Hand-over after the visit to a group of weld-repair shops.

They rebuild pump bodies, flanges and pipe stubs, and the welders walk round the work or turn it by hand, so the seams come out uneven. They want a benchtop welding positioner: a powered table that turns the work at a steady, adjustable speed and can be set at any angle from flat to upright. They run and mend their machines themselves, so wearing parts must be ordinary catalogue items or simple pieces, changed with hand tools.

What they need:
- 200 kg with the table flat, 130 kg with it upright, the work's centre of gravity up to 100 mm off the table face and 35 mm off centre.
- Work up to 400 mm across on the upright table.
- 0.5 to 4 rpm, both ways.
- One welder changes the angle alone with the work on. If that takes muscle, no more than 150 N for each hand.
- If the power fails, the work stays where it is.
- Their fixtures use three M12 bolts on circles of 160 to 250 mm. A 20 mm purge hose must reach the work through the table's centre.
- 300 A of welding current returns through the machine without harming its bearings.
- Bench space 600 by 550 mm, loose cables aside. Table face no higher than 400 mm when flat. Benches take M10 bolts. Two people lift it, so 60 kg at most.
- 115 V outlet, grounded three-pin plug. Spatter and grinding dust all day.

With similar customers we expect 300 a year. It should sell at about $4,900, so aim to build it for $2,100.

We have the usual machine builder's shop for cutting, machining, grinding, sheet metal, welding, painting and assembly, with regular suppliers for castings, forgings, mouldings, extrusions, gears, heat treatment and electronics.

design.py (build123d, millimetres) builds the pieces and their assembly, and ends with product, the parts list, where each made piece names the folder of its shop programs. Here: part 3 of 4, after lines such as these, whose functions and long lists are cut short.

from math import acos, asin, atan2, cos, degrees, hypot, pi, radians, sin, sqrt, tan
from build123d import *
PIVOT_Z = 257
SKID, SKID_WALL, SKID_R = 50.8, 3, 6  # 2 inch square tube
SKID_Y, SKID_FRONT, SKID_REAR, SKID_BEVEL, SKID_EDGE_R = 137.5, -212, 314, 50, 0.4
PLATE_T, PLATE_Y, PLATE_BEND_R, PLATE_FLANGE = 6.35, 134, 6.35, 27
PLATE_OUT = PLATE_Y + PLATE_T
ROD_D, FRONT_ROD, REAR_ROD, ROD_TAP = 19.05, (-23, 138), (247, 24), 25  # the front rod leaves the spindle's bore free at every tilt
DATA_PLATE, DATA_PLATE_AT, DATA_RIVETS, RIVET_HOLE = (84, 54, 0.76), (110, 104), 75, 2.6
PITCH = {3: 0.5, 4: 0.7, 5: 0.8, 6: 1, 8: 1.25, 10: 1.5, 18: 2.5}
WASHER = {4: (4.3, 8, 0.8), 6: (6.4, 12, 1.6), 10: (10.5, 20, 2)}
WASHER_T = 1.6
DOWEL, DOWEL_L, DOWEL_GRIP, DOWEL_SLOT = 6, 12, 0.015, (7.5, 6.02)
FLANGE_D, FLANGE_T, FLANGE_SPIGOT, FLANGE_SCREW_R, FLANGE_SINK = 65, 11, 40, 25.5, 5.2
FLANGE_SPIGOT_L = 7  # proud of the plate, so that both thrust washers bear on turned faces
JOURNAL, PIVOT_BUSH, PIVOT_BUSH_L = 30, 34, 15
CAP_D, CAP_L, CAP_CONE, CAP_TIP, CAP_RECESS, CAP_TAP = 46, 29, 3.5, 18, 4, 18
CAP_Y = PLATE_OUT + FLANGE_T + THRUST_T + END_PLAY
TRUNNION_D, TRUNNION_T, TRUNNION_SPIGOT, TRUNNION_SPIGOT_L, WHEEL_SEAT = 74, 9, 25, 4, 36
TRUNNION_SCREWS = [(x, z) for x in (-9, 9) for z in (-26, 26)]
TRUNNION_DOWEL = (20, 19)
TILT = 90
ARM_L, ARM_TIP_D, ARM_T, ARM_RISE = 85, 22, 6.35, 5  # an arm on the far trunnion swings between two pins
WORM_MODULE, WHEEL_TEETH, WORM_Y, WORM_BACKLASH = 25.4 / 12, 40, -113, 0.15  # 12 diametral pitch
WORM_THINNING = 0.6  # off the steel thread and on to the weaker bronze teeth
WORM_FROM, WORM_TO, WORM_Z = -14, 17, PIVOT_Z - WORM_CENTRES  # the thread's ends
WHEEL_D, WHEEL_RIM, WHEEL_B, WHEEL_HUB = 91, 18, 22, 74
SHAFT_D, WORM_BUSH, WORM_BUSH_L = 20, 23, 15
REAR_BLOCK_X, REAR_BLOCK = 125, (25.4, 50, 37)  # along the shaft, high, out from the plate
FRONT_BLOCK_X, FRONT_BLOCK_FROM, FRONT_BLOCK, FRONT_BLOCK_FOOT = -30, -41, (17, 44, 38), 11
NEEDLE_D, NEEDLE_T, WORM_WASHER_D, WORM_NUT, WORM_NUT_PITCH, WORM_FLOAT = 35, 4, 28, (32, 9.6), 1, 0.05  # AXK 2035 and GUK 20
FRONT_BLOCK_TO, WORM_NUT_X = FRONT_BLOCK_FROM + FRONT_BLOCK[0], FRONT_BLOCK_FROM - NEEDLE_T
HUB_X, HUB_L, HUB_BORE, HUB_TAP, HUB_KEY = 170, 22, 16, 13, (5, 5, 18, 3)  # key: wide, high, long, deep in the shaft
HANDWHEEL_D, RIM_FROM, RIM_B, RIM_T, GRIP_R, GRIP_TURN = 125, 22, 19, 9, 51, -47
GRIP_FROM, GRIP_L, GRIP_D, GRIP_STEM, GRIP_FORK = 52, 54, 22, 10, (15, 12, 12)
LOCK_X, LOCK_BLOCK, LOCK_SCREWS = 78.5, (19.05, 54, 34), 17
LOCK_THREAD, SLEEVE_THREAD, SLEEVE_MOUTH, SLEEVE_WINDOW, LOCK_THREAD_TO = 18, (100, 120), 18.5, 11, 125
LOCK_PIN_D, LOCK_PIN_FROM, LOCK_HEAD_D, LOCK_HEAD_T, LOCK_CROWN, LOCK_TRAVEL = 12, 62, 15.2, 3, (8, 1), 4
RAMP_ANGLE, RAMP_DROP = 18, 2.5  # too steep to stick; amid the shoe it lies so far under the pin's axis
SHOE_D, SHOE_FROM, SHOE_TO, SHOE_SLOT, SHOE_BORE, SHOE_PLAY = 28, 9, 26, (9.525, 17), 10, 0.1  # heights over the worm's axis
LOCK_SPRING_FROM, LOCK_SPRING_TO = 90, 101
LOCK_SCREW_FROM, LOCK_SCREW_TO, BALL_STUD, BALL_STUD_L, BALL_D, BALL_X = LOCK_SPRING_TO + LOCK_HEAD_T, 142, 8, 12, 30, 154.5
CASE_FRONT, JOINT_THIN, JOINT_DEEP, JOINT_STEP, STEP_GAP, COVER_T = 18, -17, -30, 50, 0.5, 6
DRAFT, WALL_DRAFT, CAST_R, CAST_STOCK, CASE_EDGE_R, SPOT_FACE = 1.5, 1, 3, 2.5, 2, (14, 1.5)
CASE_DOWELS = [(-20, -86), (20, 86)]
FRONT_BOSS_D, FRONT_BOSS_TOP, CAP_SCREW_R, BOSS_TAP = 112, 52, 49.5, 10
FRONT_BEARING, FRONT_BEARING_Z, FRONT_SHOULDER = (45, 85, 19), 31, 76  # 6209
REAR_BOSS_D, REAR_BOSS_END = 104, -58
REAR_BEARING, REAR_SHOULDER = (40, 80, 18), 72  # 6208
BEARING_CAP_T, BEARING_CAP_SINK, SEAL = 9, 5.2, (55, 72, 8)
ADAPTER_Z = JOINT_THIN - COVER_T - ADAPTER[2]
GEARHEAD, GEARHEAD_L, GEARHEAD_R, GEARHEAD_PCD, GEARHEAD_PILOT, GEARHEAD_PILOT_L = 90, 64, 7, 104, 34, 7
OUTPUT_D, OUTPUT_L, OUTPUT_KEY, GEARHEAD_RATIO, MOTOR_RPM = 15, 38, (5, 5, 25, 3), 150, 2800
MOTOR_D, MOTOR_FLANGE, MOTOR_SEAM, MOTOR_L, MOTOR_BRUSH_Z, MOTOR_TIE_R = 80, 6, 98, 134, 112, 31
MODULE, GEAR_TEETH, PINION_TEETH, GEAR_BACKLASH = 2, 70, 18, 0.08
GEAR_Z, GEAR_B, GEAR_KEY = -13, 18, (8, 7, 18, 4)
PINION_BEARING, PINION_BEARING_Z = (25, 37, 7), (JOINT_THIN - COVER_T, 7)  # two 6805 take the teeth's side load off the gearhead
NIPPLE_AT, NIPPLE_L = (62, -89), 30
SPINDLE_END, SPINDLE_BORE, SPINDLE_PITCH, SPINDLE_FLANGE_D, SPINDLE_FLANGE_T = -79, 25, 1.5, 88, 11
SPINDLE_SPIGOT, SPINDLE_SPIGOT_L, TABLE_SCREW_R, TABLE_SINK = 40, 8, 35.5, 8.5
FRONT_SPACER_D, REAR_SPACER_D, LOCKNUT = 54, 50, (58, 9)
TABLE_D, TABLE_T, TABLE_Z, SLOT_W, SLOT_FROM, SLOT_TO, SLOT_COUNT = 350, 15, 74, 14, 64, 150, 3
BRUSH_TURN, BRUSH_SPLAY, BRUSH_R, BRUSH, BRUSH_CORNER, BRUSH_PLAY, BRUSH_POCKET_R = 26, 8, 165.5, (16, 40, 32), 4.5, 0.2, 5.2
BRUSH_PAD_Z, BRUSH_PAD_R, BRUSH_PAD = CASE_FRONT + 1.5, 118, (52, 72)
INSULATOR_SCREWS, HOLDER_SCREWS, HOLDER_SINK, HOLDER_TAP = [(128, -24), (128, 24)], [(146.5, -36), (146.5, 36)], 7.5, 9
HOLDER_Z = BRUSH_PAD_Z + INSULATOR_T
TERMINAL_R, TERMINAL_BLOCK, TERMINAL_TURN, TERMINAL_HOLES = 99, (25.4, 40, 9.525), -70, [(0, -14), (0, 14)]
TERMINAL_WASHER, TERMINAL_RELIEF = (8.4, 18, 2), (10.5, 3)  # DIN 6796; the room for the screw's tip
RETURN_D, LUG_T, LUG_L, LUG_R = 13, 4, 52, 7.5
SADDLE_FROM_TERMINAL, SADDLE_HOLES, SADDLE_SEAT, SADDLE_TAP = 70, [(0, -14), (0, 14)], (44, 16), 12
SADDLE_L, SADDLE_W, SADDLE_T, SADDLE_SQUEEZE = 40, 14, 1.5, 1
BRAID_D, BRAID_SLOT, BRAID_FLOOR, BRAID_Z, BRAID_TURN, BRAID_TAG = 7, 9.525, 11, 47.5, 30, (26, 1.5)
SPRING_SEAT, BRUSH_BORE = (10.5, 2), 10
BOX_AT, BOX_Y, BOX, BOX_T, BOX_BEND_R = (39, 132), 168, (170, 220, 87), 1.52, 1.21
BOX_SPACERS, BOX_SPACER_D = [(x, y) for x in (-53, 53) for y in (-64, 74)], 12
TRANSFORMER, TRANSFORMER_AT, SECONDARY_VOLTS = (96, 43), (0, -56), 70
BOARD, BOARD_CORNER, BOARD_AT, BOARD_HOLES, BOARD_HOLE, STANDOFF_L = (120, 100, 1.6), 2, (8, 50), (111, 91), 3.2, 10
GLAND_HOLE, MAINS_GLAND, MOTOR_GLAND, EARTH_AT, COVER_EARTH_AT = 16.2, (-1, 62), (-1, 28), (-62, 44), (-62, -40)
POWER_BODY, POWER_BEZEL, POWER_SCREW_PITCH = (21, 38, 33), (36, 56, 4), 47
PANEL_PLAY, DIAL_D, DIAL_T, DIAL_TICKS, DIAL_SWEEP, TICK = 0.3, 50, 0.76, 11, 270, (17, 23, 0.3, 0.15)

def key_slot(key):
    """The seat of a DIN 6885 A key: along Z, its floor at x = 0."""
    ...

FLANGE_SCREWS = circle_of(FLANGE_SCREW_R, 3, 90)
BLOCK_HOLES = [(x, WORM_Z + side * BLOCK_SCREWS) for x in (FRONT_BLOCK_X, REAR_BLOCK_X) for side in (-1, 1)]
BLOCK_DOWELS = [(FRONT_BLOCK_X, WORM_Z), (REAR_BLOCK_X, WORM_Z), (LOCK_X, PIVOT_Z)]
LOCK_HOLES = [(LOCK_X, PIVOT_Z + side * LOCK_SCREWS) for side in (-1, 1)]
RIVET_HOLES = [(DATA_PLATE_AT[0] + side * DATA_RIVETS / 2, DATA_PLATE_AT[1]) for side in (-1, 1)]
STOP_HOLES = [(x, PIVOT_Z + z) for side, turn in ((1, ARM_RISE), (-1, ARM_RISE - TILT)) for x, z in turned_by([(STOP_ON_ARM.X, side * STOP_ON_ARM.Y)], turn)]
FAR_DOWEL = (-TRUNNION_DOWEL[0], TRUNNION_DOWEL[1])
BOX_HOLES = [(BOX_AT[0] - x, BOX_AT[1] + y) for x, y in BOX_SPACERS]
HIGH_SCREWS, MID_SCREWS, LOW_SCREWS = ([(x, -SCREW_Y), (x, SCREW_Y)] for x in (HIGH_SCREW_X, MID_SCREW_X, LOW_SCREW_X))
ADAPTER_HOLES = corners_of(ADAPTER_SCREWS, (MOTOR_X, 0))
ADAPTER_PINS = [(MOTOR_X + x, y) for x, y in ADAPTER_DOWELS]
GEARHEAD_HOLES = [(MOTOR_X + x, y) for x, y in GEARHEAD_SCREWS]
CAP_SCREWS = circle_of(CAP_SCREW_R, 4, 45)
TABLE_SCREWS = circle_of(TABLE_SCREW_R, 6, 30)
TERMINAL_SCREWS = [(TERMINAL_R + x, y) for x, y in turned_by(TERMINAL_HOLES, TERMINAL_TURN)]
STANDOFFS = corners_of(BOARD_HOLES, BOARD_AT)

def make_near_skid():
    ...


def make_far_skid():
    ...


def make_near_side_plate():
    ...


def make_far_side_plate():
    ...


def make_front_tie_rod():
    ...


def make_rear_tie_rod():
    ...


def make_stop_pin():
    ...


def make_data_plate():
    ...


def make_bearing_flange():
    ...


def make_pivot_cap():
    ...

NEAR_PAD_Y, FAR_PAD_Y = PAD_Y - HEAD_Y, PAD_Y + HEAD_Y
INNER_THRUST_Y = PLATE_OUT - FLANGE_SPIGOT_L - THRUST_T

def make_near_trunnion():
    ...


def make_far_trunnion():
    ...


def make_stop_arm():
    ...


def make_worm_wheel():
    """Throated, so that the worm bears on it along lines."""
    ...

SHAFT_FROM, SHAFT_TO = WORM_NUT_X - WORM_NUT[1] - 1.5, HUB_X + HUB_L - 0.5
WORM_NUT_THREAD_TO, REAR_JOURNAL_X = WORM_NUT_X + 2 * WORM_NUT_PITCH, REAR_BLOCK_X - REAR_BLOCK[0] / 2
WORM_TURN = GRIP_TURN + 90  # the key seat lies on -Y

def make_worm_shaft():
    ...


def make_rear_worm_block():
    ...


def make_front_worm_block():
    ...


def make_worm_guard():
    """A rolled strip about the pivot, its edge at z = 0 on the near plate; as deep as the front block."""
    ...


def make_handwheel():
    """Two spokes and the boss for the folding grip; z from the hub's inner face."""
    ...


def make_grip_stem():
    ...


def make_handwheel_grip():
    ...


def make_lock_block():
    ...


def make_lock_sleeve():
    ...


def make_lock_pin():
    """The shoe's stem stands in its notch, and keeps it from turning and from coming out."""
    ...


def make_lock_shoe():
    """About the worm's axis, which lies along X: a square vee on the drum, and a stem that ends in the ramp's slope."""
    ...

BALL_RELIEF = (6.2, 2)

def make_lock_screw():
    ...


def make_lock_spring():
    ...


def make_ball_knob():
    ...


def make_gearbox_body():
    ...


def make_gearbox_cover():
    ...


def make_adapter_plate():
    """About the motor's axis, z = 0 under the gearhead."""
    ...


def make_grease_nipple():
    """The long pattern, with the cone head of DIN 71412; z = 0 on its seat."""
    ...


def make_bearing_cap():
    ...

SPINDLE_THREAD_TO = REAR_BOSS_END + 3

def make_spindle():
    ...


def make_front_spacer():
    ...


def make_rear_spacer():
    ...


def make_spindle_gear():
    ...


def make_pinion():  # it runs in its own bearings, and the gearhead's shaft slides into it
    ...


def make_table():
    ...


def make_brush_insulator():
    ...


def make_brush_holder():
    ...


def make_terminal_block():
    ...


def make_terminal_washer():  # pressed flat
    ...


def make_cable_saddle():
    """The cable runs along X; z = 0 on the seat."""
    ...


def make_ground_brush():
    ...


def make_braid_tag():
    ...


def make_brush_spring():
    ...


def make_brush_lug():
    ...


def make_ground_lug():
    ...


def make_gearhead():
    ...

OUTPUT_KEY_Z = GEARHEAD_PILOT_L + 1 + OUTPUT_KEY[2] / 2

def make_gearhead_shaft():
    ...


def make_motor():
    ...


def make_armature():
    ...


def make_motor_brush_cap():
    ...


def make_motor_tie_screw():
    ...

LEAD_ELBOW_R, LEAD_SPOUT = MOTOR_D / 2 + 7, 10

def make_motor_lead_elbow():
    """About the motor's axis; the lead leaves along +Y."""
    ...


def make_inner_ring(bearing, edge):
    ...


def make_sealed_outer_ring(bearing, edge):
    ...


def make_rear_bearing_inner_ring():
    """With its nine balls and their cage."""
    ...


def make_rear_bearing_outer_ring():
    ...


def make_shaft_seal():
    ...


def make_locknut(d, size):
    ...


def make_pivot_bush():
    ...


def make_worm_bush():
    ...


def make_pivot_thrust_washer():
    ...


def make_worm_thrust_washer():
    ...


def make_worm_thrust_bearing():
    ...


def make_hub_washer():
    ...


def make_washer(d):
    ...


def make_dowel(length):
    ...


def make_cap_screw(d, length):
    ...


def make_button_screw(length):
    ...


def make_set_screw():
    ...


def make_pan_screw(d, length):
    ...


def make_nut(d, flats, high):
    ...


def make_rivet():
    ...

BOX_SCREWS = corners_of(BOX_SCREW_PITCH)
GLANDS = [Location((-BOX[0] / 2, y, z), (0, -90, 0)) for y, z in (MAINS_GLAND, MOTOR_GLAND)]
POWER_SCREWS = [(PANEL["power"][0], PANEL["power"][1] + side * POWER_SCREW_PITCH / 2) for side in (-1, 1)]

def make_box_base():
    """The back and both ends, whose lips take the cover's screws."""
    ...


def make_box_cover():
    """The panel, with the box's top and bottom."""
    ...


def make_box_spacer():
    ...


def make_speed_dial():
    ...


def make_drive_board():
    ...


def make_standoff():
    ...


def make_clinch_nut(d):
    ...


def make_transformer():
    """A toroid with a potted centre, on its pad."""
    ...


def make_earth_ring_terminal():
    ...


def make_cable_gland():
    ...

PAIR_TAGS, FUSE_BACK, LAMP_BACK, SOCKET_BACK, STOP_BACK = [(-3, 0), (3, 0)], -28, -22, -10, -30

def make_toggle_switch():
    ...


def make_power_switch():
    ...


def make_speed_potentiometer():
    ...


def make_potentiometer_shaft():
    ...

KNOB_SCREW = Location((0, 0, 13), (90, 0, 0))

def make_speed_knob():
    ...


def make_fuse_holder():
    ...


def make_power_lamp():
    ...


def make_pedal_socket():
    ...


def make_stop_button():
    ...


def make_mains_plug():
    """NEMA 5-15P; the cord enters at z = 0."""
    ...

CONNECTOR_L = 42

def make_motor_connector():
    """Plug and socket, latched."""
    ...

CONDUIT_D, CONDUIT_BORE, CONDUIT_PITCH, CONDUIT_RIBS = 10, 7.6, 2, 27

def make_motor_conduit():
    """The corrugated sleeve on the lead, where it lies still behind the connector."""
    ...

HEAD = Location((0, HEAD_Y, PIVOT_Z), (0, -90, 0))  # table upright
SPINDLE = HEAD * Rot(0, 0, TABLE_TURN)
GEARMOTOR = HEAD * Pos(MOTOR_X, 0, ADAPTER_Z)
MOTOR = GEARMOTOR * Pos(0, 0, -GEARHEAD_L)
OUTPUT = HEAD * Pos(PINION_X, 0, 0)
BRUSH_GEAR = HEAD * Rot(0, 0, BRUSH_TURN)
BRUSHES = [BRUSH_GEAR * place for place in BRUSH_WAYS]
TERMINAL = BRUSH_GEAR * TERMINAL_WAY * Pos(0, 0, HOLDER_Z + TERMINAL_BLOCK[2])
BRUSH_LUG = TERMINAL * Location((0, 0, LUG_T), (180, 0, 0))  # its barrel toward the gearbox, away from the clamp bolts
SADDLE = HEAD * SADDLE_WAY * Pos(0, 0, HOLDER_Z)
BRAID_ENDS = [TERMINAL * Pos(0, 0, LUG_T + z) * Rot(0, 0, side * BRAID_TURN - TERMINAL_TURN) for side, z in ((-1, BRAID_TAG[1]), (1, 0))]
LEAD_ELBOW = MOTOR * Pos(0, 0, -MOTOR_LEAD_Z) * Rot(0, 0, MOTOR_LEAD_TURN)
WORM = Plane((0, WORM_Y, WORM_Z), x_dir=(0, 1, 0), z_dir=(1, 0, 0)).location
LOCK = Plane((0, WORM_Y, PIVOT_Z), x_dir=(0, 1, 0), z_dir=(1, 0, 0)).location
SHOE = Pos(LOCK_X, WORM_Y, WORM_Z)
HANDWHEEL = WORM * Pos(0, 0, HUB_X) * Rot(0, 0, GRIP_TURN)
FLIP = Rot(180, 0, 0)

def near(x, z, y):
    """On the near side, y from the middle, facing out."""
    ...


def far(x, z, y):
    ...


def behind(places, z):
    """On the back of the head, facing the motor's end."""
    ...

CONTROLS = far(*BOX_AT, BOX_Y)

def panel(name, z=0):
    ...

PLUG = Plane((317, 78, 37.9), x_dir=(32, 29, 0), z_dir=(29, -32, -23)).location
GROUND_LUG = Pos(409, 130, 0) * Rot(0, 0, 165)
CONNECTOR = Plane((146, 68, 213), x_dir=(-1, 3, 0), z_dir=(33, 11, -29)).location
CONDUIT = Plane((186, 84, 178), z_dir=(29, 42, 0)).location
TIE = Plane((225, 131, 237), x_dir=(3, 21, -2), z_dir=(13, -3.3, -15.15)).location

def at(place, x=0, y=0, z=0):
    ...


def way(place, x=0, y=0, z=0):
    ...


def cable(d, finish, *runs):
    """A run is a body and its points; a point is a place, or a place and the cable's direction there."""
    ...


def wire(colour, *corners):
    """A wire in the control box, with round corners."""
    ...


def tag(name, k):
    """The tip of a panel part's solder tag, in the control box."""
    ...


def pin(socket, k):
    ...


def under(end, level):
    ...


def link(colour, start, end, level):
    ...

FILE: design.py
def box_wires():
    x = -BOX[0] / 2 + 12
    (cord_y, cord_z), (lead_y, lead_z) = MAINS_GLAND, MOTOR_GLAND
    earth = (EARTH_AT[0], EARTH_AT[1] - 16, BOX_T + 6)
    onward, cover_earth = (EARTH_AT[0], EARTH_AT[1] + 16, BOX_T + 6.8), (COVER_EARTH_AT[0], COVER_EARTH_AT[1] + 16, BOX[2] - BOX_T - 6)

    def winding(colour, across, end, level):
        """A lead of the transformer, from its rim."""
        rim = (across, TRANSFORMER_AT[1] + ((TRANSFORMER[0] / 2) ** 2 - across ** 2) ** 0.5, level)
        return wire(colour, rim, under(end, level), end)
    return [
        wire("black", (x, cord_y + 2, cord_z), (x + 12, cord_y + 2, cord_z), (x + 12, cord_y + 2, 44), under(tag("fuse", 0), 44), tag("fuse", 0)),
        wire("white", (x, cord_y - 2, cord_z), (-30, cord_y - 2, cord_z), (4, 34, 38), under(tag("power", 1), 38), tag("power", 1)),
        wire("green", (x, cord_y, cord_z - 2), (x + 7, cord_y, cord_z - 2), (x + 7, cord_y, 42), (earth[0], earth[1] - 14, 42), (earth[0], earth[1] - 14, earth[2]), earth),
        wire("green", onward, (onward[0], onward[1] + 8, onward[2]), (onward[0], onward[1] + 8, cover_earth[2]), cover_earth),
        link("black", tag("fuse", 1), tag("stop", 0), 44), link("black", tag("stop", 1), tag("power", 0), 39),
        winding("black", 34, tag("power", 2), 30), winding("white", 28, tag("power", 3), 30),
        *[winding("yellow", 4 * k, pin("supply", k), 24) for k in (0, 1)],
        link("black", tag("power", 2), tag("lamp", 1), 39), link("white", tag("power", 3), tag("lamp", 0), 35),
        *[link(colour, tag(name, k), pin(name, k), 47 + 3 * k) for name in ("speed", "direction") for k, colour in enumerate(("orange", "yellow", "violet"))],
        *[wire("blue", start, under(start, 47 + 2 * k), (72, start[1], 47 + 2 * k), (72, end[1], 47 + 2 * k), under(end, 47 + 2 * k), end)
          for k, start, end in ((k, tag("mode", 1 + k), pin("run", 1 - k)) for k in (0, 1))],
        *[link("blue", tag("mode", 1 + k), tag("pedal", k), 53 - 2 * k) for k in (0, 1)],
        *[wire(colour, (x, lead_y + aside, lead_z), (x + 10, lead_y + aside, lead_z), under(pin("motor", k), 32), pin("motor", k))
          for k, (colour, aside) in enumerate((("red", 2), ("black", -2)))],
    ]


def gland_run(gland):
    """Straight through a gland, into the box."""
    return [(at(CONTROLS * gland, z=z), way(CONTROLS * gland, z=-1)) for z in (30, -12)]


GROUND_ARCH = [(-20, -23, 438), (19, -15, 455), (43, 5, 450), (61, 57, 413), (72, 81, 391), (100, 103, 358)]
GROUND_COIL = [(175, 122, 271), (222, 110, 239), (278, 103, 169), (296, 144, 71), (258, 232, 75), (217, 269, 174), (179, 229, 258), (204, 153, 272), (223, 123, 238),
               (267, 131, 174), (318, 143, 93), (338, 218, 35), (273, 278, 72), (210, 292, 162), (197, 251, 245), (198, 185, 247), (226, 138, 238), (276, 126, 194),
               (322, 141, 113), (295, 243, 106), (240, 268, 189), (207, 222, 243), (228, 153, 235), (247, 127, 144), (280, 129, 71), (289, 134, 50)]
MAINS_COIL = [(293, 94, 72), (265, 102, 104), (232, 126, 152), (206, 148, 198), (163, 200, 225), (184, 257, 160), (248, 259, 18), (299, 222, 8), (304, 146, 17),
              (237, 133, 81), (238, 157, 164), (218, 220, 163)]
MOTOR_LOOP = [(197, 80, 345), (163, 89, 305), (129, 69, 244)]
MOTOR_TAIL = [(214, 162, 163), (176, 192, 134)]
TIE_HALF, TIE_R = 21, 9
TIE_TAILS = (2.4, [(216, 112, 234), (182, 36, 232), (124, -70, 236)]), (1.2, [(170, 166, 236), (155, 167, 328), (156, 168, 426)])


def cords():
    return [
        # the welding return; its saddle takes every pull and twist before they reach the lug
        cable(RETURN_D, "black rubber", ("head", [*[(at(BRUSH_LUG, x, 0, LUG_R), way(BRUSH_LUG, 1)) for x in (LUG_L, SADDLE_FROM_TERMINAL + SADDLE_SEAT[1] / 2)], *GROUND_ARCH]),
              ("frame", [*GROUND_COIL, (at(GROUND_LUG, LUG_L, 0, LUG_R), way(GROUND_LUG, -1))])),
        cable(8, "black rubber", ("frame", [(at(PLUG), way(PLUG, z=-1)), *MAINS_COIL, *gland_run(GLANDS[0])])),
        cable(9, "black plastic", ("head", [(at(LEAD_ELBOW, LEAD_ELBOW_R, LEAD_SPOUT), way(LEAD_ELBOW, y=1)), MOTOR_LOOP[0]]),
              ("frame", [*MOTOR_LOOP[1:], (at(CONNECTOR), way(CONNECTOR, z=1))])),
        cable(CONDUIT_BORE, "black plastic", ("frame", [(at(CONNECTOR, z=CONNECTOR_L), way(CONNECTOR, z=1)),
                                                        *[(at(CONDUIT, z=z), way(CONDUIT, z=1)) for z in (0, CONDUIT_PITCH * CONDUIT_RIBS)], *MOTOR_TAIL, *gland_run(GLANDS[1])])),
        # a tie round the four turns of the welding return
        cable(2.4, "black plastic", ("frame", [(at(TIE, side * x, side * y), way(TIE, side * dx, side * dy)) for side in (1, -1, 1)
                                               for x, y, dx, dy in ((TIE_HALF, -TIE_R, 1, 0), (TIE_HALF + TIE_R, 0, 0, 1), (TIE_HALF, TIE_R, -1, 0))][:7])),
        # the free ends of the ties
        *[cable(d, "black plastic", ("frame", [(start, Vector(middle) - start), middle, (end, Vector(end) - middle)])) for d, (start, middle, end) in TIE_TAILS],
        # each brush's own braid, so that its spring carries no current; it lies in a bow, so that the brush can follow its wear
        *[cable(BRAID_D, "copper", ("head", [(at(brush, -BRUSH[0] / 2, 0, BRAID_Z), way(brush, -1)), (at(end, BRAID_TAG[0], 0, (BRAID_D + 1) / 2), way(end, -1))]))
          for brush, end in zip(BRUSHES, BRAID_ENDS)],
    ]


if __name__ == "__main__":
    m5x12, m6x16 = make_cap_screw(5, 12), make_cap_screw(6, 16)
    washer6, dowel, toggle, nut12 = make_washer(6), make_dowel(DOWEL_L), make_toggle_switch(), make_nut(12, 15, 2.5)
    flanges = [near(0, PIVOT_Z, PLATE_OUT), far(0, PIVOT_Z, PLATE_OUT)]
    near_pad, far_pad = near(0, PIVOT_Z, NEAR_PAD_Y), far(0, PIVOT_Z, FAR_PAD_Y)
    block_seats = [near(*place, PLATE_OUT) for place in BLOCK_HOLES + LOCK_HOLES]
    rod_seats = [side(*rod, y) for rod, y in ((FRONT_ROD, PLATE_OUT), (REAR_ROD, SKID_Y - SKID / 2 + SKID_WALL)) for side in (near, far)]
    pinion_seats = [OUTPUT * Pos(0, 0, z) for z in PINION_BEARING_Z]
    terminal_seat = TERMINAL * Pos(0, 0, LUG_T + 2 * BRAID_TAG[1])
    cover_seats = behind(HIGH_SCREWS, JOINT_THIN - COVER_T) + behind(MID_SCREWS + LOW_SCREWS, JOINT_DEEP - COVER_T + SPOT_FACE[1])
    adapter_seats = behind(ADAPTER_HOLES, ADAPTER_Z)
    insulator_seats = [BRUSH_GEAR * Pos(x, y, HOLDER_Z) for x, y in INSULATOR_SCREWS]
    on_washer, transformer = Pos(0, 0, WASHER_T), CONTROLS * Pos(*TRANSFORMER_AT)
    base_earth, cover_earth = earths = CONTROLS * Pos(*EARTH_AT), CONTROLS * Pos(*COVER_EARTH_AT, BOX[2]) * FLIP
    on_panel, power_seats = ([CONTROLS * Pos(x, y, BOX[2]) for x, y in places] for places in (BOX_SCREWS, POWER_SCREWS))

    def copies(piece, places):
        return [place * piece for place in places]

    assembly = Compound(children=[
        Pos(0, SKID_Y, 0) * make_far_skid(),  # Far skid-1
        Pos(0, -SKID_Y, 0) * make_near_skid(),  # Near skid-1
        near(0, 0, -PLATE_Y) * make_far_side_plate(),  # Far side plate-1
        near(0, 0, PLATE_Y) * make_near_side_plate(),  # Near side plate-1
        near(0, PIVOT_Z, PLATE_Y) * make_worm_guard(),  # Worm guard-1
        far(*FRONT_ROD, -PLATE_Y) * make_front_tie_rod(),  # Front tie rod-1
        far(*REAR_ROD, SKID / 2 - SKID_Y) * make_rear_tie_rod(),  # Rear tie rod-1
        *copies(make_washer(10), rod_seats),  # Tie rod washer
        *copies(make_cap_screw(10, 25), [seat * Pos(0, 0, WASHER[10][2]) for seat in rod_seats]),  # Tie rod screw
        *copies(make_stop_pin(), [far(*place, PLATE_Y) for place in STOP_HOLES]),  # Stop pin
        *copies(make_washer(10), [far(*place, PLATE_OUT) for place in STOP_HOLES]),  # Stop pin washer
        *copies(make_cap_screw(10, 20), [far(*place, PLATE_OUT + WASHER[10][2]) for place in STOP_HOLES]),  # Stop pin screw
        near(*DATA_PLATE_AT, PLATE_OUT) * make_data_plate(),  # Data plate-1
        *copies(make_rivet(), [near(*place, PLATE_OUT + DATA_PLATE[2]) for place in RIVET_HOLES]),  # Data plate rivet
        *copies(make_bearing_flange(), flanges),  # Bearing flange
        *copies(make_pivot_bush(), [flange * Pos(0, 0, (FLANGE_T - FLANGE_SPIGOT_L - PIVOT_BUSH_L) / 2) for flange in flanges]),  # Pivot bush
        *copies(m5x12, [flange * Pos(x, y, FLANGE_T - FLANGE_SINK) for flange in flanges for x, y in FLANGE_SCREWS]),  # Flange screw
        *copies(make_pivot_thrust_washer(), [near(0, PIVOT_Z, y) for y in (INNER_THRUST_Y, PLATE_OUT + FLANGE_T)]),  # Pivot thrust washer

        near(0, WORM_Z, PLATE_Y) * make_front_worm_block(),  # Front worm block-1
        near(0, WORM_Z, PLATE_Y) * make_rear_worm_block(),  # Rear worm block-1
        *copies(make_worm_bush(), [WORM * Pos(0, 0, x) for x in (FRONT_BLOCK_FROM + 1, REAR_JOURNAL_X + REAR_BLOCK[0] - WORM_BUSH_L - 1)]),  # Worm bush
        WORM * Pos(0, 0, FRONT_BLOCK_TO) * make_worm_thrust_washer(),  # Worm thrust washer-1
        WORM * Pos(0, 0, WORM_NUT_X) * make_worm_thrust_bearing(),  # Worm thrust bearing-1
        WORM * Pos(0, 0, WORM_NUT_X) * FLIP * make_locknut(SHAFT_D, WORM_NUT),  # Worm nut-1
        *copies(dowel, [near(*place, PLATE_OUT - DOWEL_L) for place in BLOCK_DOWELS]),  # Block dowel
        *copies(washer6, block_seats),  # Block washer
        *copies(m6x16, [seat * on_washer for seat in block_seats]),  # Block screw
        WORM * Rot(0, 0, WORM_TURN) * make_worm_shaft(),  # Worm shaft-1
        HANDWHEEL * Pos(HUB_BORE / 2 - HUB_KEY[3], 0, HUB_L / 2) * key_slot(HUB_KEY),  # Handwheel key-1
        HANDWHEEL * make_handwheel(),  # Handwheel-1
        HANDWHEEL * Pos(GRIP_R, 0, GRIP_FROM) * make_grip_stem(),  # Grip stem-1
        HANDWHEEL * Pos(GRIP_R, 0, GRIP_FROM) * make_handwheel_grip(),  # Handwheel grip-1
        HANDWHEEL * Pos(0, 0, HUB_L) * make_hub_washer(),  # Handwheel washer-1
        HANDWHEEL * Pos(0, 0, HUB_L + WASHER_T) * make_cap_screw(6, 12),  # Handwheel screw-1

        near(0, PIVOT_Z, PLATE_Y) * make_lock_block(),  # Lock block-1
        LOCK * make_lock_sleeve(),  # Lock sleeve-1
        LOCK * make_lock_pin(),  # Lock pin-1
        LOCK * Pos(0, 0, LOCK_SPRING_FROM) * make_lock_spring(),  # Lock spring-1
        SHOE * make_lock_shoe(),  # Lock shoe-1
        LOCK * make_lock_screw(),  # Lock screw-1
        LOCK * Pos(0, 0, LOCK_SCREW_TO) * make_ball_knob(),  # Ball knob-1

        HEAD * make_gearbox_body(),  # Gearbox body-1
        HEAD * make_gearbox_cover(),  # Gearbox cover-1
        HEAD * Pos(*NIPPLE_AT, CASE_FRONT - SPOT_FACE[1]) * make_grease_nipple(),  # Grease nipple-1
        *copies(dowel, [HEAD * Pos(x, y, JOINT_DEEP - COVER_T) for x, y in CASE_DOWELS]),  # Cover dowel
        *copies(washer6, cover_seats),  # Cover washer
        *copies(m6x16, [seat * on_washer for seat in cover_seats]),  # Cover screw
        near_pad * make_near_trunnion(),  # Near trunnion-1
        far_pad * make_far_trunnion(),  # Far trunnion-1
        far_pad * Pos(0, 0, TRUNNION_T) * make_stop_arm(),  # Stop arm-1
        near_pad * Pos(0, 0, TRUNNION_T) * make_worm_wheel(),  # Worm wheel-1
        near_pad * Pos(*TRUNNION_DOWEL, -9) * make_dowel(40),  # Wheel dowel-1
        far_pad * Pos(*FAR_DOWEL, -9) * make_dowel(24),  # Trunnion dowel-1
        *copies(make_cap_screw(8, 45), [near_pad * Pos(x, y, TRUNNION_T + WHEEL_B) for x, y in TRUNNION_SCREWS]),  # Wheel screw
        *copies(make_button_screw(30), [far_pad * Pos(x, y, TRUNNION_T + ARM_T) for x, y in TRUNNION_SCREWS]),  # Trunnion screw
        near(0, PIVOT_Z, CAP_Y) * make_pivot_cap(),  # Pivot cap-1
        near(0, PIVOT_Z, CAP_Y + CAP_L) * make_button_screw(40),  # Pivot cap screw-1
        HEAD * Pos(0, 0, FRONT_BEARING_Z) * make_sealed_outer_ring(FRONT_BEARING, 1),  # Front bearing outer ring-1
        HEAD * Pos(0, 0, FRONT_BEARING_Z) * make_inner_ring(FRONT_BEARING, 1),  # Front bearing inner ring-1
        HEAD * Pos(0, 0, REAR_BOSS_END) * make_rear_bearing_outer_ring(),  # Rear bearing outer ring-1
        HEAD * Pos(0, 0, REAR_BOSS_END) * make_rear_bearing_inner_ring(),  # Rear bearing inner ring-1
        HEAD * Pos(0, 0, FRONT_BOSS_TOP) * make_bearing_cap(),  # Bearing cap-1

        HEAD * Pos(0, 0, FRONT_BOSS_TOP + BEARING_CAP_T - SEAL[2]) * make_shaft_seal(),  # Shaft seal-1
        *copies(m5x12, [HEAD * Pos(x, y, FRONT_BOSS_TOP + BEARING_CAP_T - BEARING_CAP_SINK) for x, y in CAP_SCREWS]),  # Bearing cap screw

        SPINDLE * make_spindle(),  # Spindle-1
        SPINDLE * Pos(0, 0, GEAR_Z + GEAR_B) * make_front_spacer(),  # Front spacer-1
        SPINDLE * Pos(REAR_BEARING[0] / 2 - GEAR_KEY[3], 0, GEAR_Z + GEAR_B / 2) * key_slot(GEAR_KEY),  # Gear key-1
        SPINDLE * Pos(0, 0, GEAR_Z) * make_spindle_gear(),  # Spindle gear-1
        SPINDLE * Pos(0, 0, REAR_BOSS_END + REAR_BEARING[2]) * make_rear_spacer(),  # Rear spacer-1
        SPINDLE * Pos(0, 0, REAR_BOSS_END) * FLIP * make_locknut(REAR_BEARING[0], LOCKNUT),  # Spindle locknut-1
        SPINDLE * Pos(0, 0, TABLE_Z) * make_table(),  # Table-1
        *copies(make_cap_screw(8, 16), [SPINDLE * Pos(x, y, TABLE_Z + TABLE_T - TABLE_SINK) for x, y in TABLE_SCREWS]),  # Table screw

        GEARMOTOR * make_adapter_plate(),  # Adapter plate-1
        *copies(dowel, [HEAD * Pos(x, y, JOINT_THIN - DOWEL_L) for x, y in ADAPTER_PINS]),  # Adapter dowel
        *copies(washer6, adapter_seats),  # Adapter washer
        *copies(make_cap_screw(6, 25), [seat * on_washer for seat in adapter_seats]),  # Adapter screw
        GEARMOTOR * make_gearhead(),  # Gearhead-1
        OUTPUT * Pos(0, 0, ADAPTER_Z) * make_gearhead_shaft(),  # Gearhead shaft-1
        MOTOR * make_motor(),  # Motor-1
        MOTOR * make_armature(),  # Armature-1
        MOTOR * Location((0, -MOTOR_D / 2 - 3, -MOTOR_BRUSH_Z), (90, 0, 0)) * make_motor_brush_cap(),  # Near brush cap-1
        MOTOR * Location((0, MOTOR_D / 2 + 3, -MOTOR_BRUSH_Z), (-90, 0, 0)) * make_motor_brush_cap(),  # Far brush cap-1
        MOTOR * Pos(MOTOR_TIE_R, 0, 3 - MOTOR_L) * FLIP * make_motor_tie_screw(),  # Upper motor tie screw-1
        MOTOR * Pos(-MOTOR_TIE_R, 0, 3 - MOTOR_L) * FLIP * make_motor_tie_screw(),  # Lower motor tie screw-1
        LEAD_ELBOW * make_motor_lead_elbow(),  # Motor lead elbow-1
        *copies(make_cap_screw(6, 80), behind(GEARHEAD_HOLES, ADAPTER_Z - GEARHEAD_L - MOTOR_FLANGE)),  # Gearmotor screw
        OUTPUT * Pos(OUTPUT_D / 2 - OUTPUT_KEY[3], 0, ADAPTER_Z + OUTPUT_KEY_Z) * key_slot(OUTPUT_KEY),  # Pinion key-1
        OUTPUT * make_pinion(),  # Pinion-1
        *copies(make_sealed_outer_ring(PINION_BEARING, 0.3), pinion_seats),  # Pinion bearing outer ring
        *copies(make_inner_ring(PINION_BEARING, 0.3), pinion_seats),  # Pinion bearing inner ring

        BRUSH_GEAR * Pos(0, 0, BRUSH_PAD_Z) * make_brush_insulator(),  # Brush insulator-1
        BRUSH_GEAR * Pos(0, 0, HOLDER_Z) * make_brush_holder(),  # Brush holder-1
        TERMINAL * Pos(0, 0, -TERMINAL_BLOCK[2]) * make_terminal_block(),  # Terminal block-1
        *copies(m5x12, [BRUSH_GEAR * Pos(x, y, BRUSH_PAD_Z + HOLDER_SINK) * FLIP for x, y in HOLDER_SCREWS + TERMINAL_SCREWS]),  # Brush holder screw
        *copies(washer6, insulator_seats),  # Insulator washer
        *copies(make_cap_screw(6, 25), [seat * on_washer for seat in insulator_seats]),  # Insulator screw
        *copies(make_brush_spring(), [brush * Pos(0, 0, HOLDER_Z - SPRING_SEAT[1]) for brush in BRUSHES]),  # Brush spring
        *copies(make_ground_brush(), [brush * Pos(0, 0, TABLE_Z - BRUSH[2]) for brush in BRUSHES]),  # Ground brush
        BRUSH_LUG * make_brush_lug(),  # Brush lug-1
        *copies(make_braid_tag(), BRAID_ENDS),  # Braid tag
        terminal_seat * make_terminal_washer(),  # Terminal washer-1
        terminal_seat * Pos(0, 0, TERMINAL_WASHER[2]) * make_button_screw(20),  # Terminal screw-1
        SADDLE * make_cable_saddle(),  # Cable saddle-1
        *copies(m5x12, [SADDLE * Pos(x, y, SADDLE_T) for x, y in SADDLE_HOLES]),  # Saddle screw

        CONTROLS * make_box_base(),  # Box base-1
        CONTROLS * make_box_cover(),  # Box cover-1
        *copies(make_box_spacer(), [far(*place, PLATE_OUT) for place in BOX_HOLES]),  # Box spacer
        *copies(make_cap_screw(5, 35), [CONTROLS * Pos(x, y, BOX_T) for x, y in BOX_SPACERS]),  # Box mounting screw
        *copies(make_clinch_nut(4), [seat * Pos(0, 0, -2 * BOX_T) * FLIP for seat in on_panel]),  # Clinch nut
        *copies(make_pan_screw(4, 8), on_panel),  # Box cover screw
        transformer * FLIP * make_clinch_nut(6),  # Transformer nut-1
        transformer * Pos(0, 0, BOX_T) * make_transformer(),  # Transformer-1
        transformer * Pos(0, 0, BOX_T + TRANSFORMER[1]) * washer6,  # Transformer washer-1
        transformer * Pos(0, 0, BOX_T + TRANSFORMER[1]) * on_washer * make_cap_screw(6, 50),  # Transformer screw-1
        *copies(make_standoff(), [CONTROLS * Pos(x, y) for x, y in STANDOFFS]),  # Board standoff
        CONTROLS * Pos(*BOARD_AT, STANDOFF_L) * make_drive_board(),  # Drive board-1
        *copies(make_pan_screw(3, 6), [CONTROLS * Pos(x, y, STANDOFF_L + BOARD[2]) for x, y in STANDOFFS]),  # Board screw
        *copies(make_pan_screw(4, 12), [earth * FLIP for earth in earths]),  # Earth stud
        *copies(make_washer(4), [earth * Pos(0, 0, BOX_T) for earth in earths]),  # Earth washer
        *copies(make_nut(4, 7, 3.2), [earth * Pos(0, 0, BOX_T + z) for earth, top in zip(earths, (5.6, 4.8)) for z in (0.8, top)]),  # Earth nut
        *copies(make_earth_ring_terminal(), [base_earth * Pos(0, 0, BOX_T + 4), base_earth * Location((0, 0, BOX_T + 4.8), 180),
                                             cover_earth * Pos(0, 0, BOX_T + 4)]),  # Earth ring terminal
        *copies(make_cable_gland(), [CONTROLS * place for place in GLANDS]),  # Cable gland
        *copies(make_nut(16, 20, 5), [CONTROLS * place * Pos(0, 0, -BOX_T) * FLIP for place in GLANDS]),  # Gland nut
        panel("power") * make_power_switch(),  # Power switch-1
        *copies(make_pan_screw(3, 10), [seat * Pos(0, 0, POWER_BEZEL[2]) for seat in power_seats]),  # Power switch screw
        *copies(make_nut(3, 5.5, 2.4), [seat * Pos(0, 0, -BOX_T) * FLIP for seat in power_seats]),  # Power switch nut
        panel("direction") * toggle,  # Direction switch-1
        panel("mode") * toggle,  # Mode switch-1
        panel("fuse") * make_fuse_holder(),  # Fuse holder-1
        panel("lamp") * make_power_lamp(),  # Power lamp-1
        *copies(nut12, [*[panel(name) for name in ("direction", "mode")], *[panel(name, -BOX_T) * FLIP for name in ("fuse", "lamp")]]),  # Panel nut
        panel("pedal") * make_pedal_socket(),  # Pedal socket-1
        panel("pedal", -BOX_T) * FLIP * make_nut(16, 19, 3),  # Pedal socket nut-1
        panel("stop") * make_stop_button(),  # Stop button-1
        panel("stop", -BOX_T) * FLIP * make_nut(22, 27, 6),  # Stop button nut-1
        panel("speed") * make_speed_potentiometer(),  # Speed potentiometer-1
        panel("speed") * make_potentiometer_shaft(),  # Potentiometer shaft-1
        panel("speed") * make_speed_dial(),  # Speed dial-1
        panel("speed", DIAL_T) * make_nut(10, 13, 2.5),  # Potentiometer nut-1
        panel("speed") * make_speed_knob(),  # Speed knob-1
        panel("speed") * KNOB_SCREW * Pos(0, 0, 6 / 2 + 5) * make_set_screw(),  # Knob set screw-1
        PLUG * make_mains_plug(),  # Mains plug-1
        GROUND_LUG * make_ground_lug(),  # Ground lug-1
        CONNECTOR * make_motor_connector(),  # Motor connector-1
        CONDUIT * make_motor_conduit(),  # Motor conduit-1
    ])

    def made(folder, material, finish, **more):
        return {"folder": folder, "material": material, "finish": finish, **more}

    def bought(name, finish=None, material=None, **more):
        return {"bought": name, **({"finish": finish} if finish else {}), **({"material": material} if material else {}), **more}

    def thread(male, d, start, end, pitch=None):
        return {"threads": [{"male": male, "d": d, "pitch": pitch or PITCH[d], "from": [0, 0, start], "to": [0, 0, end]}]}

    def all_of(name, count, first=1):
        return [f"{name}-{k}" for k in range(first, first + count)]

    def ones(*names):
        return [f"{name}-1" for name in names]

    def put(names, direction=None, travel=30):
        return {"put": [names] if isinstance(names, str) else names, **({"from": direction, "travel": travel} if direction else {})}

    def group(name, *steps):
        return {"group": name, "steps": list(steps)}

    S235, FREE, C45, ALLOY, DC01 = "mild steel S235", "free-cutting steel 11SMnPb30", "steel C45", "alloy steel 42CrMo4", "steel DC01"
    FRAME_PAINT, CASE_PAINT, MOTOR_PAINT, BOX_PAINT = "#232325 paint", "#737b7f paint", "#55585c paint", "#8d8f90 paint"
    BLACKENED, BLACK = "blackened steel", "black plastic"
    POT_NAME = "potentiometer 10k linear 0.5 W, insulated shaft 6"
    GEARMOTOR_NAME = "permanent magnet DC motor 90 V 90 W 2800 rpm, suppressed, with 90 mm gearbox 150:1"
    HANDWHEEL_NAME = "two-spoke handwheel 125 with revolving fold-away grip, bore 16 keyed"
    FRONT_BEARING_NAME, REAR_BEARING_NAME = "ball bearing 6209-2RS 45x85x19", "ball bearing 6208 40x80x18"
    PINION_BEARING_NAME = "ball bearing 6805-2RS 25x37x7"
    FRONT, REAR, NEAR, FAR, ABOVE, BELOW = [-1, 0, 0], [1, 0, 0], [0, -1, 0], [0, 1, 0], [0, 0, 1], [0, 0, -1]
    motor_case = ones("Gearhead", "Motor", "Motor lead elbow", "Near brush cap", "Far brush cap", "Upper motor tie screw", "Lower motor tie screw")
    unlocked, off_thread = {"lock": 360}, 360 * ((SLEEVE_THREAD[1] - LOCK_SCREW_FROM) / PITCH[LOCK_THREAD] + 1)
    shoe_lift = PITCH[LOCK_THREAD] * tan(radians(RAMP_ANGLE))
    gear_ratio = GEAR_TEETH / PINION_TEETH

    product = {
        "name": "Welding positioner",
        "yearly": 300,
        "pieces": {
            "Far skid": made("far_skid", S235, FRAME_PAINT),
            "Near skid": made("near_skid", S235, FRAME_PAINT),
            "Far side plate": made("far_side_plate", S235, FRAME_PAINT),
            "Near side plate": made("near_side_plate", S235, FRAME_PAINT),
            "Worm guard": made("worm_guard", DC01, FRAME_PAINT),
            "Front tie rod": made("front_tie_rod", FREE, BLACKENED),
            "Rear tie rod": made("rear_tie_rod", FREE, BLACKENED),
            "Stop pin": made("stop_pin", C45, BLACKENED),
            "Stop arm": made("stop_arm", S235, BLACKENED),
            "Data plate": made("data_plate", "aluminium 5052-H32", "aluminium"),
            "Bearing flange": made("bearing_flange", FREE, BLACKENED),
            "Pivot cap": made("pivot_cap", FREE, BLACKENED),
            "Near trunnion": made("near_trunnion", C45, BLACKENED),
            "Far trunnion": made("far_trunnion", C45, BLACKENED),
            "Worm shaft": made("worm_shaft", ALLOY, "steel", **thread(True, SHAFT_D, SHAFT_FROM, WORM_NUT_THREAD_TO, WORM_NUT_PITCH)),
            "Front worm block": made("front_worm_block", S235, BLACKENED),
            "Rear worm block": made("rear_worm_block", S235, BLACKENED),
            "Lock block": made("lock_block", S235, BLACKENED),
            "Lock sleeve": made("lock_sleeve", ALLOY, BLACKENED, **thread(False, LOCK_THREAD, *SLEEVE_THREAD)),
            "Lock pin": made("lock_pin", FREE, BLACKENED),
            "Lock shoe": made("lock_shoe", "brass C360", "brass"),
            "Lock screw": made("lock_screw", FREE, BLACKENED, threads=[*thread(True, LOCK_THREAD, LOCK_SCREW_FROM, LOCK_THREAD_TO)["threads"],
                                                                       *thread(True, BALL_STUD, LOCK_SCREW_TO + BALL_RELIEF[1], LOCK_SCREW_TO + BALL_STUD_L)["threads"]]),
            "Lock spring": made("lock_spring", "spring steel", "steel"),
            "Gearbox body": made("gearbox_body", "cast iron", CASE_PAINT),
            "Gearbox cover": made("gearbox_cover", "cast iron", CASE_PAINT),
            "Adapter plate": made("adapter_plate", S235, BLACKENED),
            "Bearing cap": made("bearing_cap", FREE, BLACKENED),
            "Spindle": made("spindle", C45, BLACKENED, **thread(True, REAR_BEARING[0], SPINDLE_END, SPINDLE_THREAD_TO, SPINDLE_PITCH)),
            "Front spacer": made("front_spacer", S235, "steel"),
            "Rear spacer": made("rear_spacer", S235, "steel"),
            "Spindle gear": made("spindle_gear", ALLOY, "steel"),
            "Pinion": made("pinion", ALLOY, "steel"),
            "Table": made("table", S235, BLACKENED),
            "Brush insulator": made("brush_insulator", "phenolic laminate", "#b8834a plastic"),
            "Brush holder": made("brush_holder", "brass C360", "brass"),
            "Terminal block": made("terminal_block", "brass C360", "brass"),
            "Brush spring": made("brush_spring", "stainless steel 304", "steel"),
            "Box base": made("box_base", DC01, BOX_PAINT),
            "Box cover": made("box_cover", DC01, BOX_PAINT),
            "Box spacer": made("box_spacer", FREE, "zinc steel"),
            "Speed dial": made("speed_dial", "aluminium 5052-H32", "aluminium"),
            "Drive board": {"folder": "drive_board", "material": "FR4"},

            **{name: bought(standard, BLACKENED) for standard, names in {
                "ISO4762 M5x12": ("Flange screw", "Bearing cap screw", "Brush holder screw", "Saddle screw"),
                "ISO4762 M5x35": ("Box mounting screw",),
                "ISO4762 M6x12": ("Handwheel screw",),
                "ISO4762 M6x16": ("Block screw", "Cover screw"),
                "ISO4762 M6x25": ("Adapter screw", "Insulator screw"),
                "ISO4762 M6x80": ("Gearmotor screw",),
                "ISO4762 M8x16": ("Table screw",),
                "ISO7380 M8x20": ("Terminal screw",),
                "ISO7380 M8x30": ("Trunnion screw",),
                "ISO4762 M10x20": ("Stop pin screw",),
                "ISO4762 M6x50": ("Transformer screw",),
                "ISO4762 M8x45": ("Wheel screw",),
                "ISO4762 M10x25": ("Tie rod screw",),
                "ISO7380 M8x40": ("Pivot cap screw",),
                "ISO4026 M4x5": ("Knob set screw",),
                "ISO7089 M6": ("Block washer", "Cover washer", "Adapter washer", "Insulator washer", "Transformer washer"),
                "ISO7089 M10": ("Tie rod washer", "Stop pin washer")}.items() for name in names},
            **{name: bought(f"ISO2338 {DOWEL}x{DOWEL_L}") for name in ("Cover dowel", "Adapter dowel")},
            **{name: bought(f"hardened dowel pin DIN 6325 {DOWEL}x{length}", "steel", "steel")
               for name, length in (("Block dowel", DOWEL_L), ("Trunnion dowel", 24), ("Wheel dowel", 40))},
            "Data plate rivet": bought("RIVET 2.5x7.1"),
            "Box cover screw": bought("ISO7045 M4x8"),
            "Power switch screw": bought("ISO7045 M3x10"),
            "Power switch nut": bought("ISO4032 M3"),
            "Transformer nut": bought("CLINCH M6"),
            "Board screw": bought("ISO7045 M3x6"),
            "Clinch nut": bought("CLINCH M4"),
            "Board standoff": bought("STANDOFF M3x10"),
            "Earth stud": bought("ISO7045 M4x12"),
            "Earth nut": bought("ISO4032 M4"),
            "Earth washer": bought("toothed lock washer DIN 6798 A 4.3", "zinc steel", "steel"),
            "Cable gland": bought("GLAND M16", BLACK),
            "Gland nut": bought("gland locknut M16x1.5", BLACK, "PA6", **thread(False, 16, 0, 5, 1.5)),
            "Handwheel washer": bought("large washer 6.4x20x1.6", "zinc steel", "steel"),
            "Terminal washer": bought("conical spring washer DIN 6796 8.4x18x2", "zinc steel", "steel"),
            "Cable saddle": bought("two-hole saddle clamp for 13 mm cable, 14x1.5, holes 5.5", "zinc steel", "steel"),
            "Grease nipple": bought("grease nipple DIN 71412 A M6x1, long pattern", "zinc steel", "steel", **thread(True, 6, 0, -6)),
            "Worm wheel": bought(f"throated worm wheel, centrifugally cast CuAl10Fe5Ni5, 12 DP, {WHEEL_TEETH} teeth left {WORM_THINNING} thicker, right hand, with finished bore and holes",
                                 "bronze", "bronze"),
            "Pivot bush": bought("oil-filled sintered bronze bush 30x34x15, bore H7 once pressed in", "bronze", "sintered bronze"),
            "Worm bush": bought("oil-filled sintered bronze bush 20x23x15, bore H7 once pressed in", "bronze", "sintered bronze"),
            "Pivot thrust washer": bought("bronze thrust washer 30x40x1.5", "bronze", "phosphor bronze"),
            "Worm thrust washer": bought("bronze thrust washer 20x28x1.5", "bronze", "phosphor bronze"),
            "Worm thrust bearing": bought("needle thrust bearing AXK 2035 with two washers AS 2035", "steel", "steel", grams=20),
            "Front bearing outer ring": bought(FRONT_BEARING_NAME, "steel", "steel", grams=280),
            "Front bearing inner ring": bought(FRONT_BEARING_NAME, "steel", "steel", grams=140),
            "Rear bearing outer ring": bought(REAR_BEARING_NAME, "steel", "steel", grams=170),
            "Rear bearing inner ring": bought(REAR_BEARING_NAME, "steel", "steel", grams=200),
            "Pinion bearing outer ring": bought(PINION_BEARING_NAME, "steel", "steel", grams=14),
            "Pinion bearing inner ring": bought(PINION_BEARING_NAME, "steel", "steel", grams=8),
            "Shaft seal": bought("radial shaft seal DIN 3760 55x72x8 NBR", "black rubber", "rubber NBR"),
            "Spindle locknut": bought("self-locking bearing locknut KMK 8, M40x1.5", BLACKENED, "steel", **thread(False, REAR_BEARING[0], 0, LOCKNUT[1], SPINDLE_PITCH)),
            "Worm nut": bought("self-locking bearing locknut GUK 20, M20x1", "zinc steel", "steel", **thread(False, SHAFT_D, 0, WORM_NUT[1], WORM_NUT_PITCH)),
            "Handwheel key": bought("parallel key DIN 6885 A 5x5x18", "steel", "steel"),
            "Pinion key": bought("parallel key DIN 6885 A 5x5x25", "steel", "steel"),
            "Gear key": bought("parallel key DIN 6885 A 8x7x18", "steel", "steel"),
            "Handwheel": bought(HANDWHEEL_NAME, BLACK, "PA6-GF30", grams=230),
            "Grip stem": bought(HANDWHEEL_NAME, BLACKENED, "steel"),
            "Handwheel grip": bought(HANDWHEEL_NAME, BLACK, "PA6-GF30", grams=30),
            "Ball knob": bought("ball knob 30 with M8", BLACK, "bakelite", **thread(False, BALL_STUD, 0, 15)),
            "Gearhead": bought(GEARMOTOR_NAME, "#46484b paint", "aluminium", grams=1100),
            "Gearhead shaft": bought(GEARMOTOR_NAME, "steel", "steel", grams=300),
            "Motor": bought(GEARMOTOR_NAME, MOTOR_PAINT, "steel", grams=1350),
            "Armature": bought(GEARMOTOR_NAME, "steel", "steel", grams=750),
            **{name: bought(GEARMOTOR_NAME, BLACK, "bakelite") for name in ("Near brush cap", "Far brush cap")},
            **{name: bought(GEARMOTOR_NAME, "zinc steel", "steel") for name in ("Upper motor tie screw", "Lower motor tie screw")},
            "Motor lead elbow": bought(GEARMOTOR_NAME, BLACK, "PA6", grams=5),
            "Ground brush": bought("copper-graphite earthing brush 40x16x32, 150 A", "#6b4a3a plastic", "copper", grams=95),
            "Braid tag": bought("pressed copper tag of the brush's braid, 25 mm2, M8", "copper", "copper"),
            "Brush lug": bought("tubular cable lug 50 mm2, M8", "copper", "copper", grams=30),
            "Ground lug": bought("tubular cable lug 50 mm2, M12", "copper", "copper", grams=30),
            "Earth ring terminal": bought("crimp ring terminal 1.5 mm2, M4", "zinc steel", "copper"),
            "Mains plug": bought("mains plug NEMA 5-15P 125 V 15 A, moulded on its three-core cord", "#3a3a3c plastic", "PVC", grams=45),
            "Motor connector": bought("keyed two-pole inline connector 250 V 10 A", "#e6e2cf plastic", "PA6", grams=8),
            "Motor conduit": bought("corrugated conduit 10, slit", BLACK, "PP"),
            "Power switch": bought("no-volt release push-button switch, two-pole 250 V 6 A, coil 115 V", BLACK, "PA6", grams=55),
            "Transformer": bought(f"toroidal isolating transformer 115 V to {SECONDARY_VOLTS} V 120 VA, reinforced insulation, thermal fuse, potted centre",
                                  BLACK, "steel", grams=1300),
            "Direction switch": bought("toggle switch two-pole on-off-on 250 V 10 A", "chrome", "steel", grams=25, **thread(True, 12, 9, -BOX_T, 0.75)),
            "Mode switch": bought("toggle switch two-pole on-off 250 V 10 A, pedal or steady run", "chrome", "steel", grams=25, **thread(True, 12, 9, -BOX_T, 0.75)),
            "Fuse holder": bought("panel fuse holder 5x20 with slow fuse 1.6 A 250 V", BLACK, "PA6", grams=8, **thread(True, 12, 0, -10, 0.75)),
            "Power lamp": bought("neon indicator lamp 115 V 0.1 W", "red plastic", "PC", grams=5, **thread(True, 12, 0, -10, 0.75)),
            "Panel nut": bought("panel nut M12x0.75", "chrome", "steel", **thread(False, 12, 0, 2.5, 0.75)),
            "Pedal socket": bought("two-pole panel socket GX16 250 V 5 A", "chrome", "zinc", grams=12, **thread(True, 16, 0, SOCKET_BACK, 1)),
            "Pedal socket nut": bought("panel nut M16x1", "chrome", "steel", **thread(False, 16, 0, 3, 1)),
            "Stop button": bought("latching emergency stop button 22 mm, normally closed, 250 V 5 A", "red plastic", "PA6", grams=40, **thread(True, 22, 0, -12, 1)),
            "Stop button nut": bought("panel nut M22x1", BLACK, "PA6", **thread(False, 22, 0, 6, 1)),
            "Speed potentiometer": bought(POT_NAME, "zinc steel", "steel", grams=13, **thread(True, 10, 7, -BOX_T, 0.75)),
            "Potentiometer shaft": bought(POT_NAME, BLACK, "PA6", grams=2),
            "Potentiometer nut": bought("panel nut M10x0.75", "chrome", "steel", **thread(False, 10, 0, 2.5, 0.75)),
            "Speed knob": bought("pointer knob 31, bore 6, with brass insert for a set screw", BLACK, "bakelite", grams=10,
                                 threads=[{"male": False, "d": 4, "pitch": PITCH[4], "from": at(KNOB_SCREW, z=3), "to": at(KNOB_SCREW, z=11)}]),
        },
        "bodies": {
            "frame": ones("Far skid"),
            "head": [*ones("Gearbox body", "Gearbox cover", "Near trunnion", "Far trunnion", "Stop arm", "Worm wheel", "Wheel dowel", "Trunnion dowel", "Pivot cap", "Pivot cap screw",
                           "Front bearing outer ring", "Rear bearing outer ring", "Bearing cap", "Shaft seal", "Grease nipple", "Adapter plate",
                           "Brush insulator", "Brush holder", "Terminal block", "Brush lug", "Terminal washer", "Terminal screw", "Cable saddle"), *motor_case,
                     *all_of("Cover washer", 6), *all_of("Cover screw", 6),
                     *[copy for name in ("Wheel screw", "Trunnion screw", "Bearing cap screw", "Adapter washer", "Adapter screw", "Gearmotor screw",
                                         "Brush holder screw") for copy in all_of(name, 4)],
                     *[copy for name in ("Cover dowel", "Adapter dowel", "Pinion bearing outer ring", "Insulator washer", "Insulator screw", "Brush spring",
                                         "Ground brush", "Braid tag", "Saddle screw") for copy in all_of(name, 2)]],
            "table": [*ones("Table", "Spindle", "Front spacer", "Gear key", "Spindle gear", "Rear spacer", "Spindle locknut", "Front bearing inner ring",
                            "Rear bearing inner ring"), *all_of("Table screw", 6)],
            "pinion": [*ones("Gearhead shaft", "Pinion key", "Pinion"), *all_of("Pinion bearing inner ring", 2)],
            "rotor": ones("Armature"),
            "handwheel": ones("Worm shaft", "Worm nut", "Handwheel key", "Handwheel", "Grip stem", "Handwheel washer", "Handwheel screw"),
            "grip": ones("Handwheel grip"),
            "knob": ones("Potentiometer shaft", "Speed knob", "Knob set screw"),
            "lock": ones("Lock screw", "Ball knob"),
            "wedge": ones("Lock pin"),
            "shoe": ones("Lock shoe"),
        },
        "joins": [
            ["Far side plate-1", "Far skid-1", "weld"], ["Near side plate-1", "Near skid-1", "weld"],  # MIG fillets
            ["Worm guard-1", "Near side plate-1", "weld"],  # short MIG stitches over its top and rear
            *[[f"Pivot bush-{k}", f"Bearing flange-{k}", "press"] for k in (1, 2)],
            *[[f"{part}-{k}", f"{end} worm block-1", "press"] for part in ("Worm bush", "Block dowel") for k, end in ((1, "Front"), (2, "Rear"))],
            *[[part, "Lock block-1", "press"] for part in ("Lock sleeve-1", "Block dowel-3")],
            *[[inner_ring, "Pinion-1", "press"] for inner_ring in all_of("Pinion bearing inner ring", 2)],
            *[[dowel_pin, "Gearbox body-1", "press"] for dowel_pin in (*all_of("Cover dowel", 2), "Wheel dowel-1", "Trunnion dowel-1")],
            *[[dowel_pin, "Gearbox cover-1", "press"] for dowel_pin in all_of("Adapter dowel", 2)],
            ["Shaft seal-1", "Bearing cap-1", "press"],
            ["Ball knob-1", "Lock screw-1", "glue"],  # epoxy in the thread, since the knob turns the screw both ways
            *[[part, "Box base-1", "press"] for part in (*all_of("Clinch nut", 4), *all_of("Board standoff", 4), "Transformer nut-1")],
        ],
        "joints": [
            {"name": "tilt", "type": "hinge", "on": "frame", "moves": "head", "at": [0, 0, PIVOT_Z], "axis": FAR, "range": [0, TILT], "after": unlocked,
             "holds_by": ones("Worm wheel", "Worm shaft")},
            {"name": "rotation", "type": "hinge", "on": "head", "moves": "table", "at": at(HEAD), "axis": FRONT},
            {"name": "pinion", "type": "hinge", "on": "head", "moves": "pinion", "at": at(OUTPUT), "axis": FRONT},
            {"name": "rotor", "type": "hinge", "on": "head", "moves": "rotor", "at": at(MOTOR), "axis": FRONT},
            {"name": "handwheel", "type": "hinge", "on": "frame", "moves": "handwheel", "at": at(WORM), "axis": REAR, "range": [0, TILT * WHEEL_TEETH], "after": unlocked,
             "holds_by": ones("Lock shoe", "Worm shaft")},
            {"name": "grip", "type": "hinge", "on": "handwheel", "moves": "grip", "at": at(HANDWHEEL, GRIP_R, 0, GRIP_FROM), "axis": REAR},
            {"name": "knob", "type": "hinge", "on": "frame", "moves": "knob", "at": at(panel("speed")), "axis": FAR, "range": [-DIAL_SWEEP / 2, DIAL_SWEEP / 2]},
            # 2 N m at the knob presses the shoe on with 1.7 kN, which holds the worm with 5 to 7 N m. Part of a turn back, the spring draws the ramp off the shoe.
            {"name": "lock", "type": "screw", "on": "frame", "moves": "lock", "at": at(LOCK, z=LOCK_SCREW_FROM), "axis": REAR, "pitch": PITCH[LOCK_THREAD],
             "range": [0, off_thread], "comes_out": True},
            {"name": "wedge", "type": "slide", "on": "frame", "moves": "wedge", "at": at(LOCK, z=LOCK_X), "axis": REAR, "range": [0, LOCK_TRAVEL]},
            {"name": "shoe", "type": "slide", "on": "frame", "moves": "shoe", "at": at(SHOE, z=SHOE_TO), "axis": ABOVE, "range": [0, shoe_lift], "after": unlocked},
        ],
        "stops": [
            *[{"joint": "tilt", "at": angle, "between": ["Stop arm-1", f"Stop pin-{k}"]} for k, angle in ((1, 0), (2, TILT))],
            *[{"joint": "wedge", "at": travel, "between": ones("Lock pin", "Lock shoe")} for travel in (0, LOCK_TRAVEL)],
            *[{"joint": "shoe", "at": lift, "between": ones("Lock shoe", part)} for lift, part in ((0, "Worm shaft"), (shoe_lift, "Lock pin"))],
        ],
        "couples": [
            {"follows": "tilt", "drive": "handwheel", "ratio": 1 / WHEEL_TEETH, "between": ones("Worm wheel", "Worm shaft")},
            {"follows": "pinion", "drive": "rotation", "ratio": -gear_ratio, "between": ones("Pinion", "Spindle gear")},
            {"follows": "rotor", "drive": "pinion", "ratio": GEARHEAD_RATIO, "between": ones("Armature", "Gearhead shaft"), "unit": True},
        ],
        "followers": [{"joint": "wedge", "between": ones("Lock pin", "Lock screw"), "toward": 1}],
        "springs": [{"copy": "Lock spring-1", "from": ["frame", at(LOCK, z=LOCK_SPRING_FROM)], "to": ["wedge", at(LOCK, z=LOCK_SPRING_TO)]}],
        # The board's current limit holds the gearhead to its 20 N m, driving, braking and reversing.
        "drives": [{"joint": "rotation", "by": ones("Motor", "Armature"), "rated": 75, "peak": 76,
                    "speed": round(6 * MOTOR_RPM / GEARHEAD_RATIO / gear_ratio, 1), "brake": False}],
        "tools": [{"on": "Table-1", "at": at(SPINDLE, SPINDLE_SPIGOT / 2 + 4, 0, TABLE_Z + TABLE_T), "payload_kg": 200}],
        "carries": [{"on": ["Table-1"], "newtons": 1275}],  # 130 kg with the table upright
        # Rails:
        #   115 V AC, 1.6 A: plug, cord, fuse, stop button and power switch, to the transformer and the lamp. The earth core goes to a stud in the box, and on to the cover.
        #   70 V AC, 1.7 A: the transformer, to the board. It isolates the two-core motor lead, the speed potentiometer and the pedal from the mains.
        #   95 V DC, 1.1 A: the board's rectifier and reservoir, to a full bridge. A dump resistor holds it to 130 V while the work drives the motor.
        #   48 V DC, 9 mA: the brake relay's coil, from diodes of its own, so that it drops within 0.1 s of the mains.
        #   12 V DC, 12 mA: a zener on the board, for the gate drivers. 5 V DC, 7 mA: a regulator, for the controller, the potentiometer and the switches.
        #   Welding return, 300 A: ground lug, 50 mm2 cable, two braids and two brushes, to a bare track on the table's back; insulated from the gearbox.
        # Motor, 90 V 1.4 A: the board's four 3 A MOSFETs, by the relay, the motor socket and the lead in its conduit.
        # The controller holds the back EMF (armature volts less current times resistance) to the knob's setting, whichever way the load pulls.
        # The direction switch, and the mode switch or a pedal, are inputs: the controller ramps through zero, and holds zero speed when they are open.
        # The stop button opens the live core; the power switch then drops out, and stays out when the button is let go.
        # Without mains the relay shorts the armature through a resistor, and the rated unbalance creeps at 0.2 rpm. There is no holding brake, encoder or fan.
        "cables": [*cords(), *box_wires()],
        # Cap screws are of class 12.9. The pivot cap's, the handwheel's, the stop pins' and the set screw go in with thread lock.
        # The gearbox is packed with grease and closed with liquid sealant. Worm, wheel, needle bearing, lock screw and ramp get open-gear grease with MoS2,
        # and the brushes' track a film of conductive grease; the lock's drum stays dry. The worm's nut is run up until 0.05 of float is left.
        "order": [
            put("Far skid-1"), put("Far side plate-1", ABOVE),
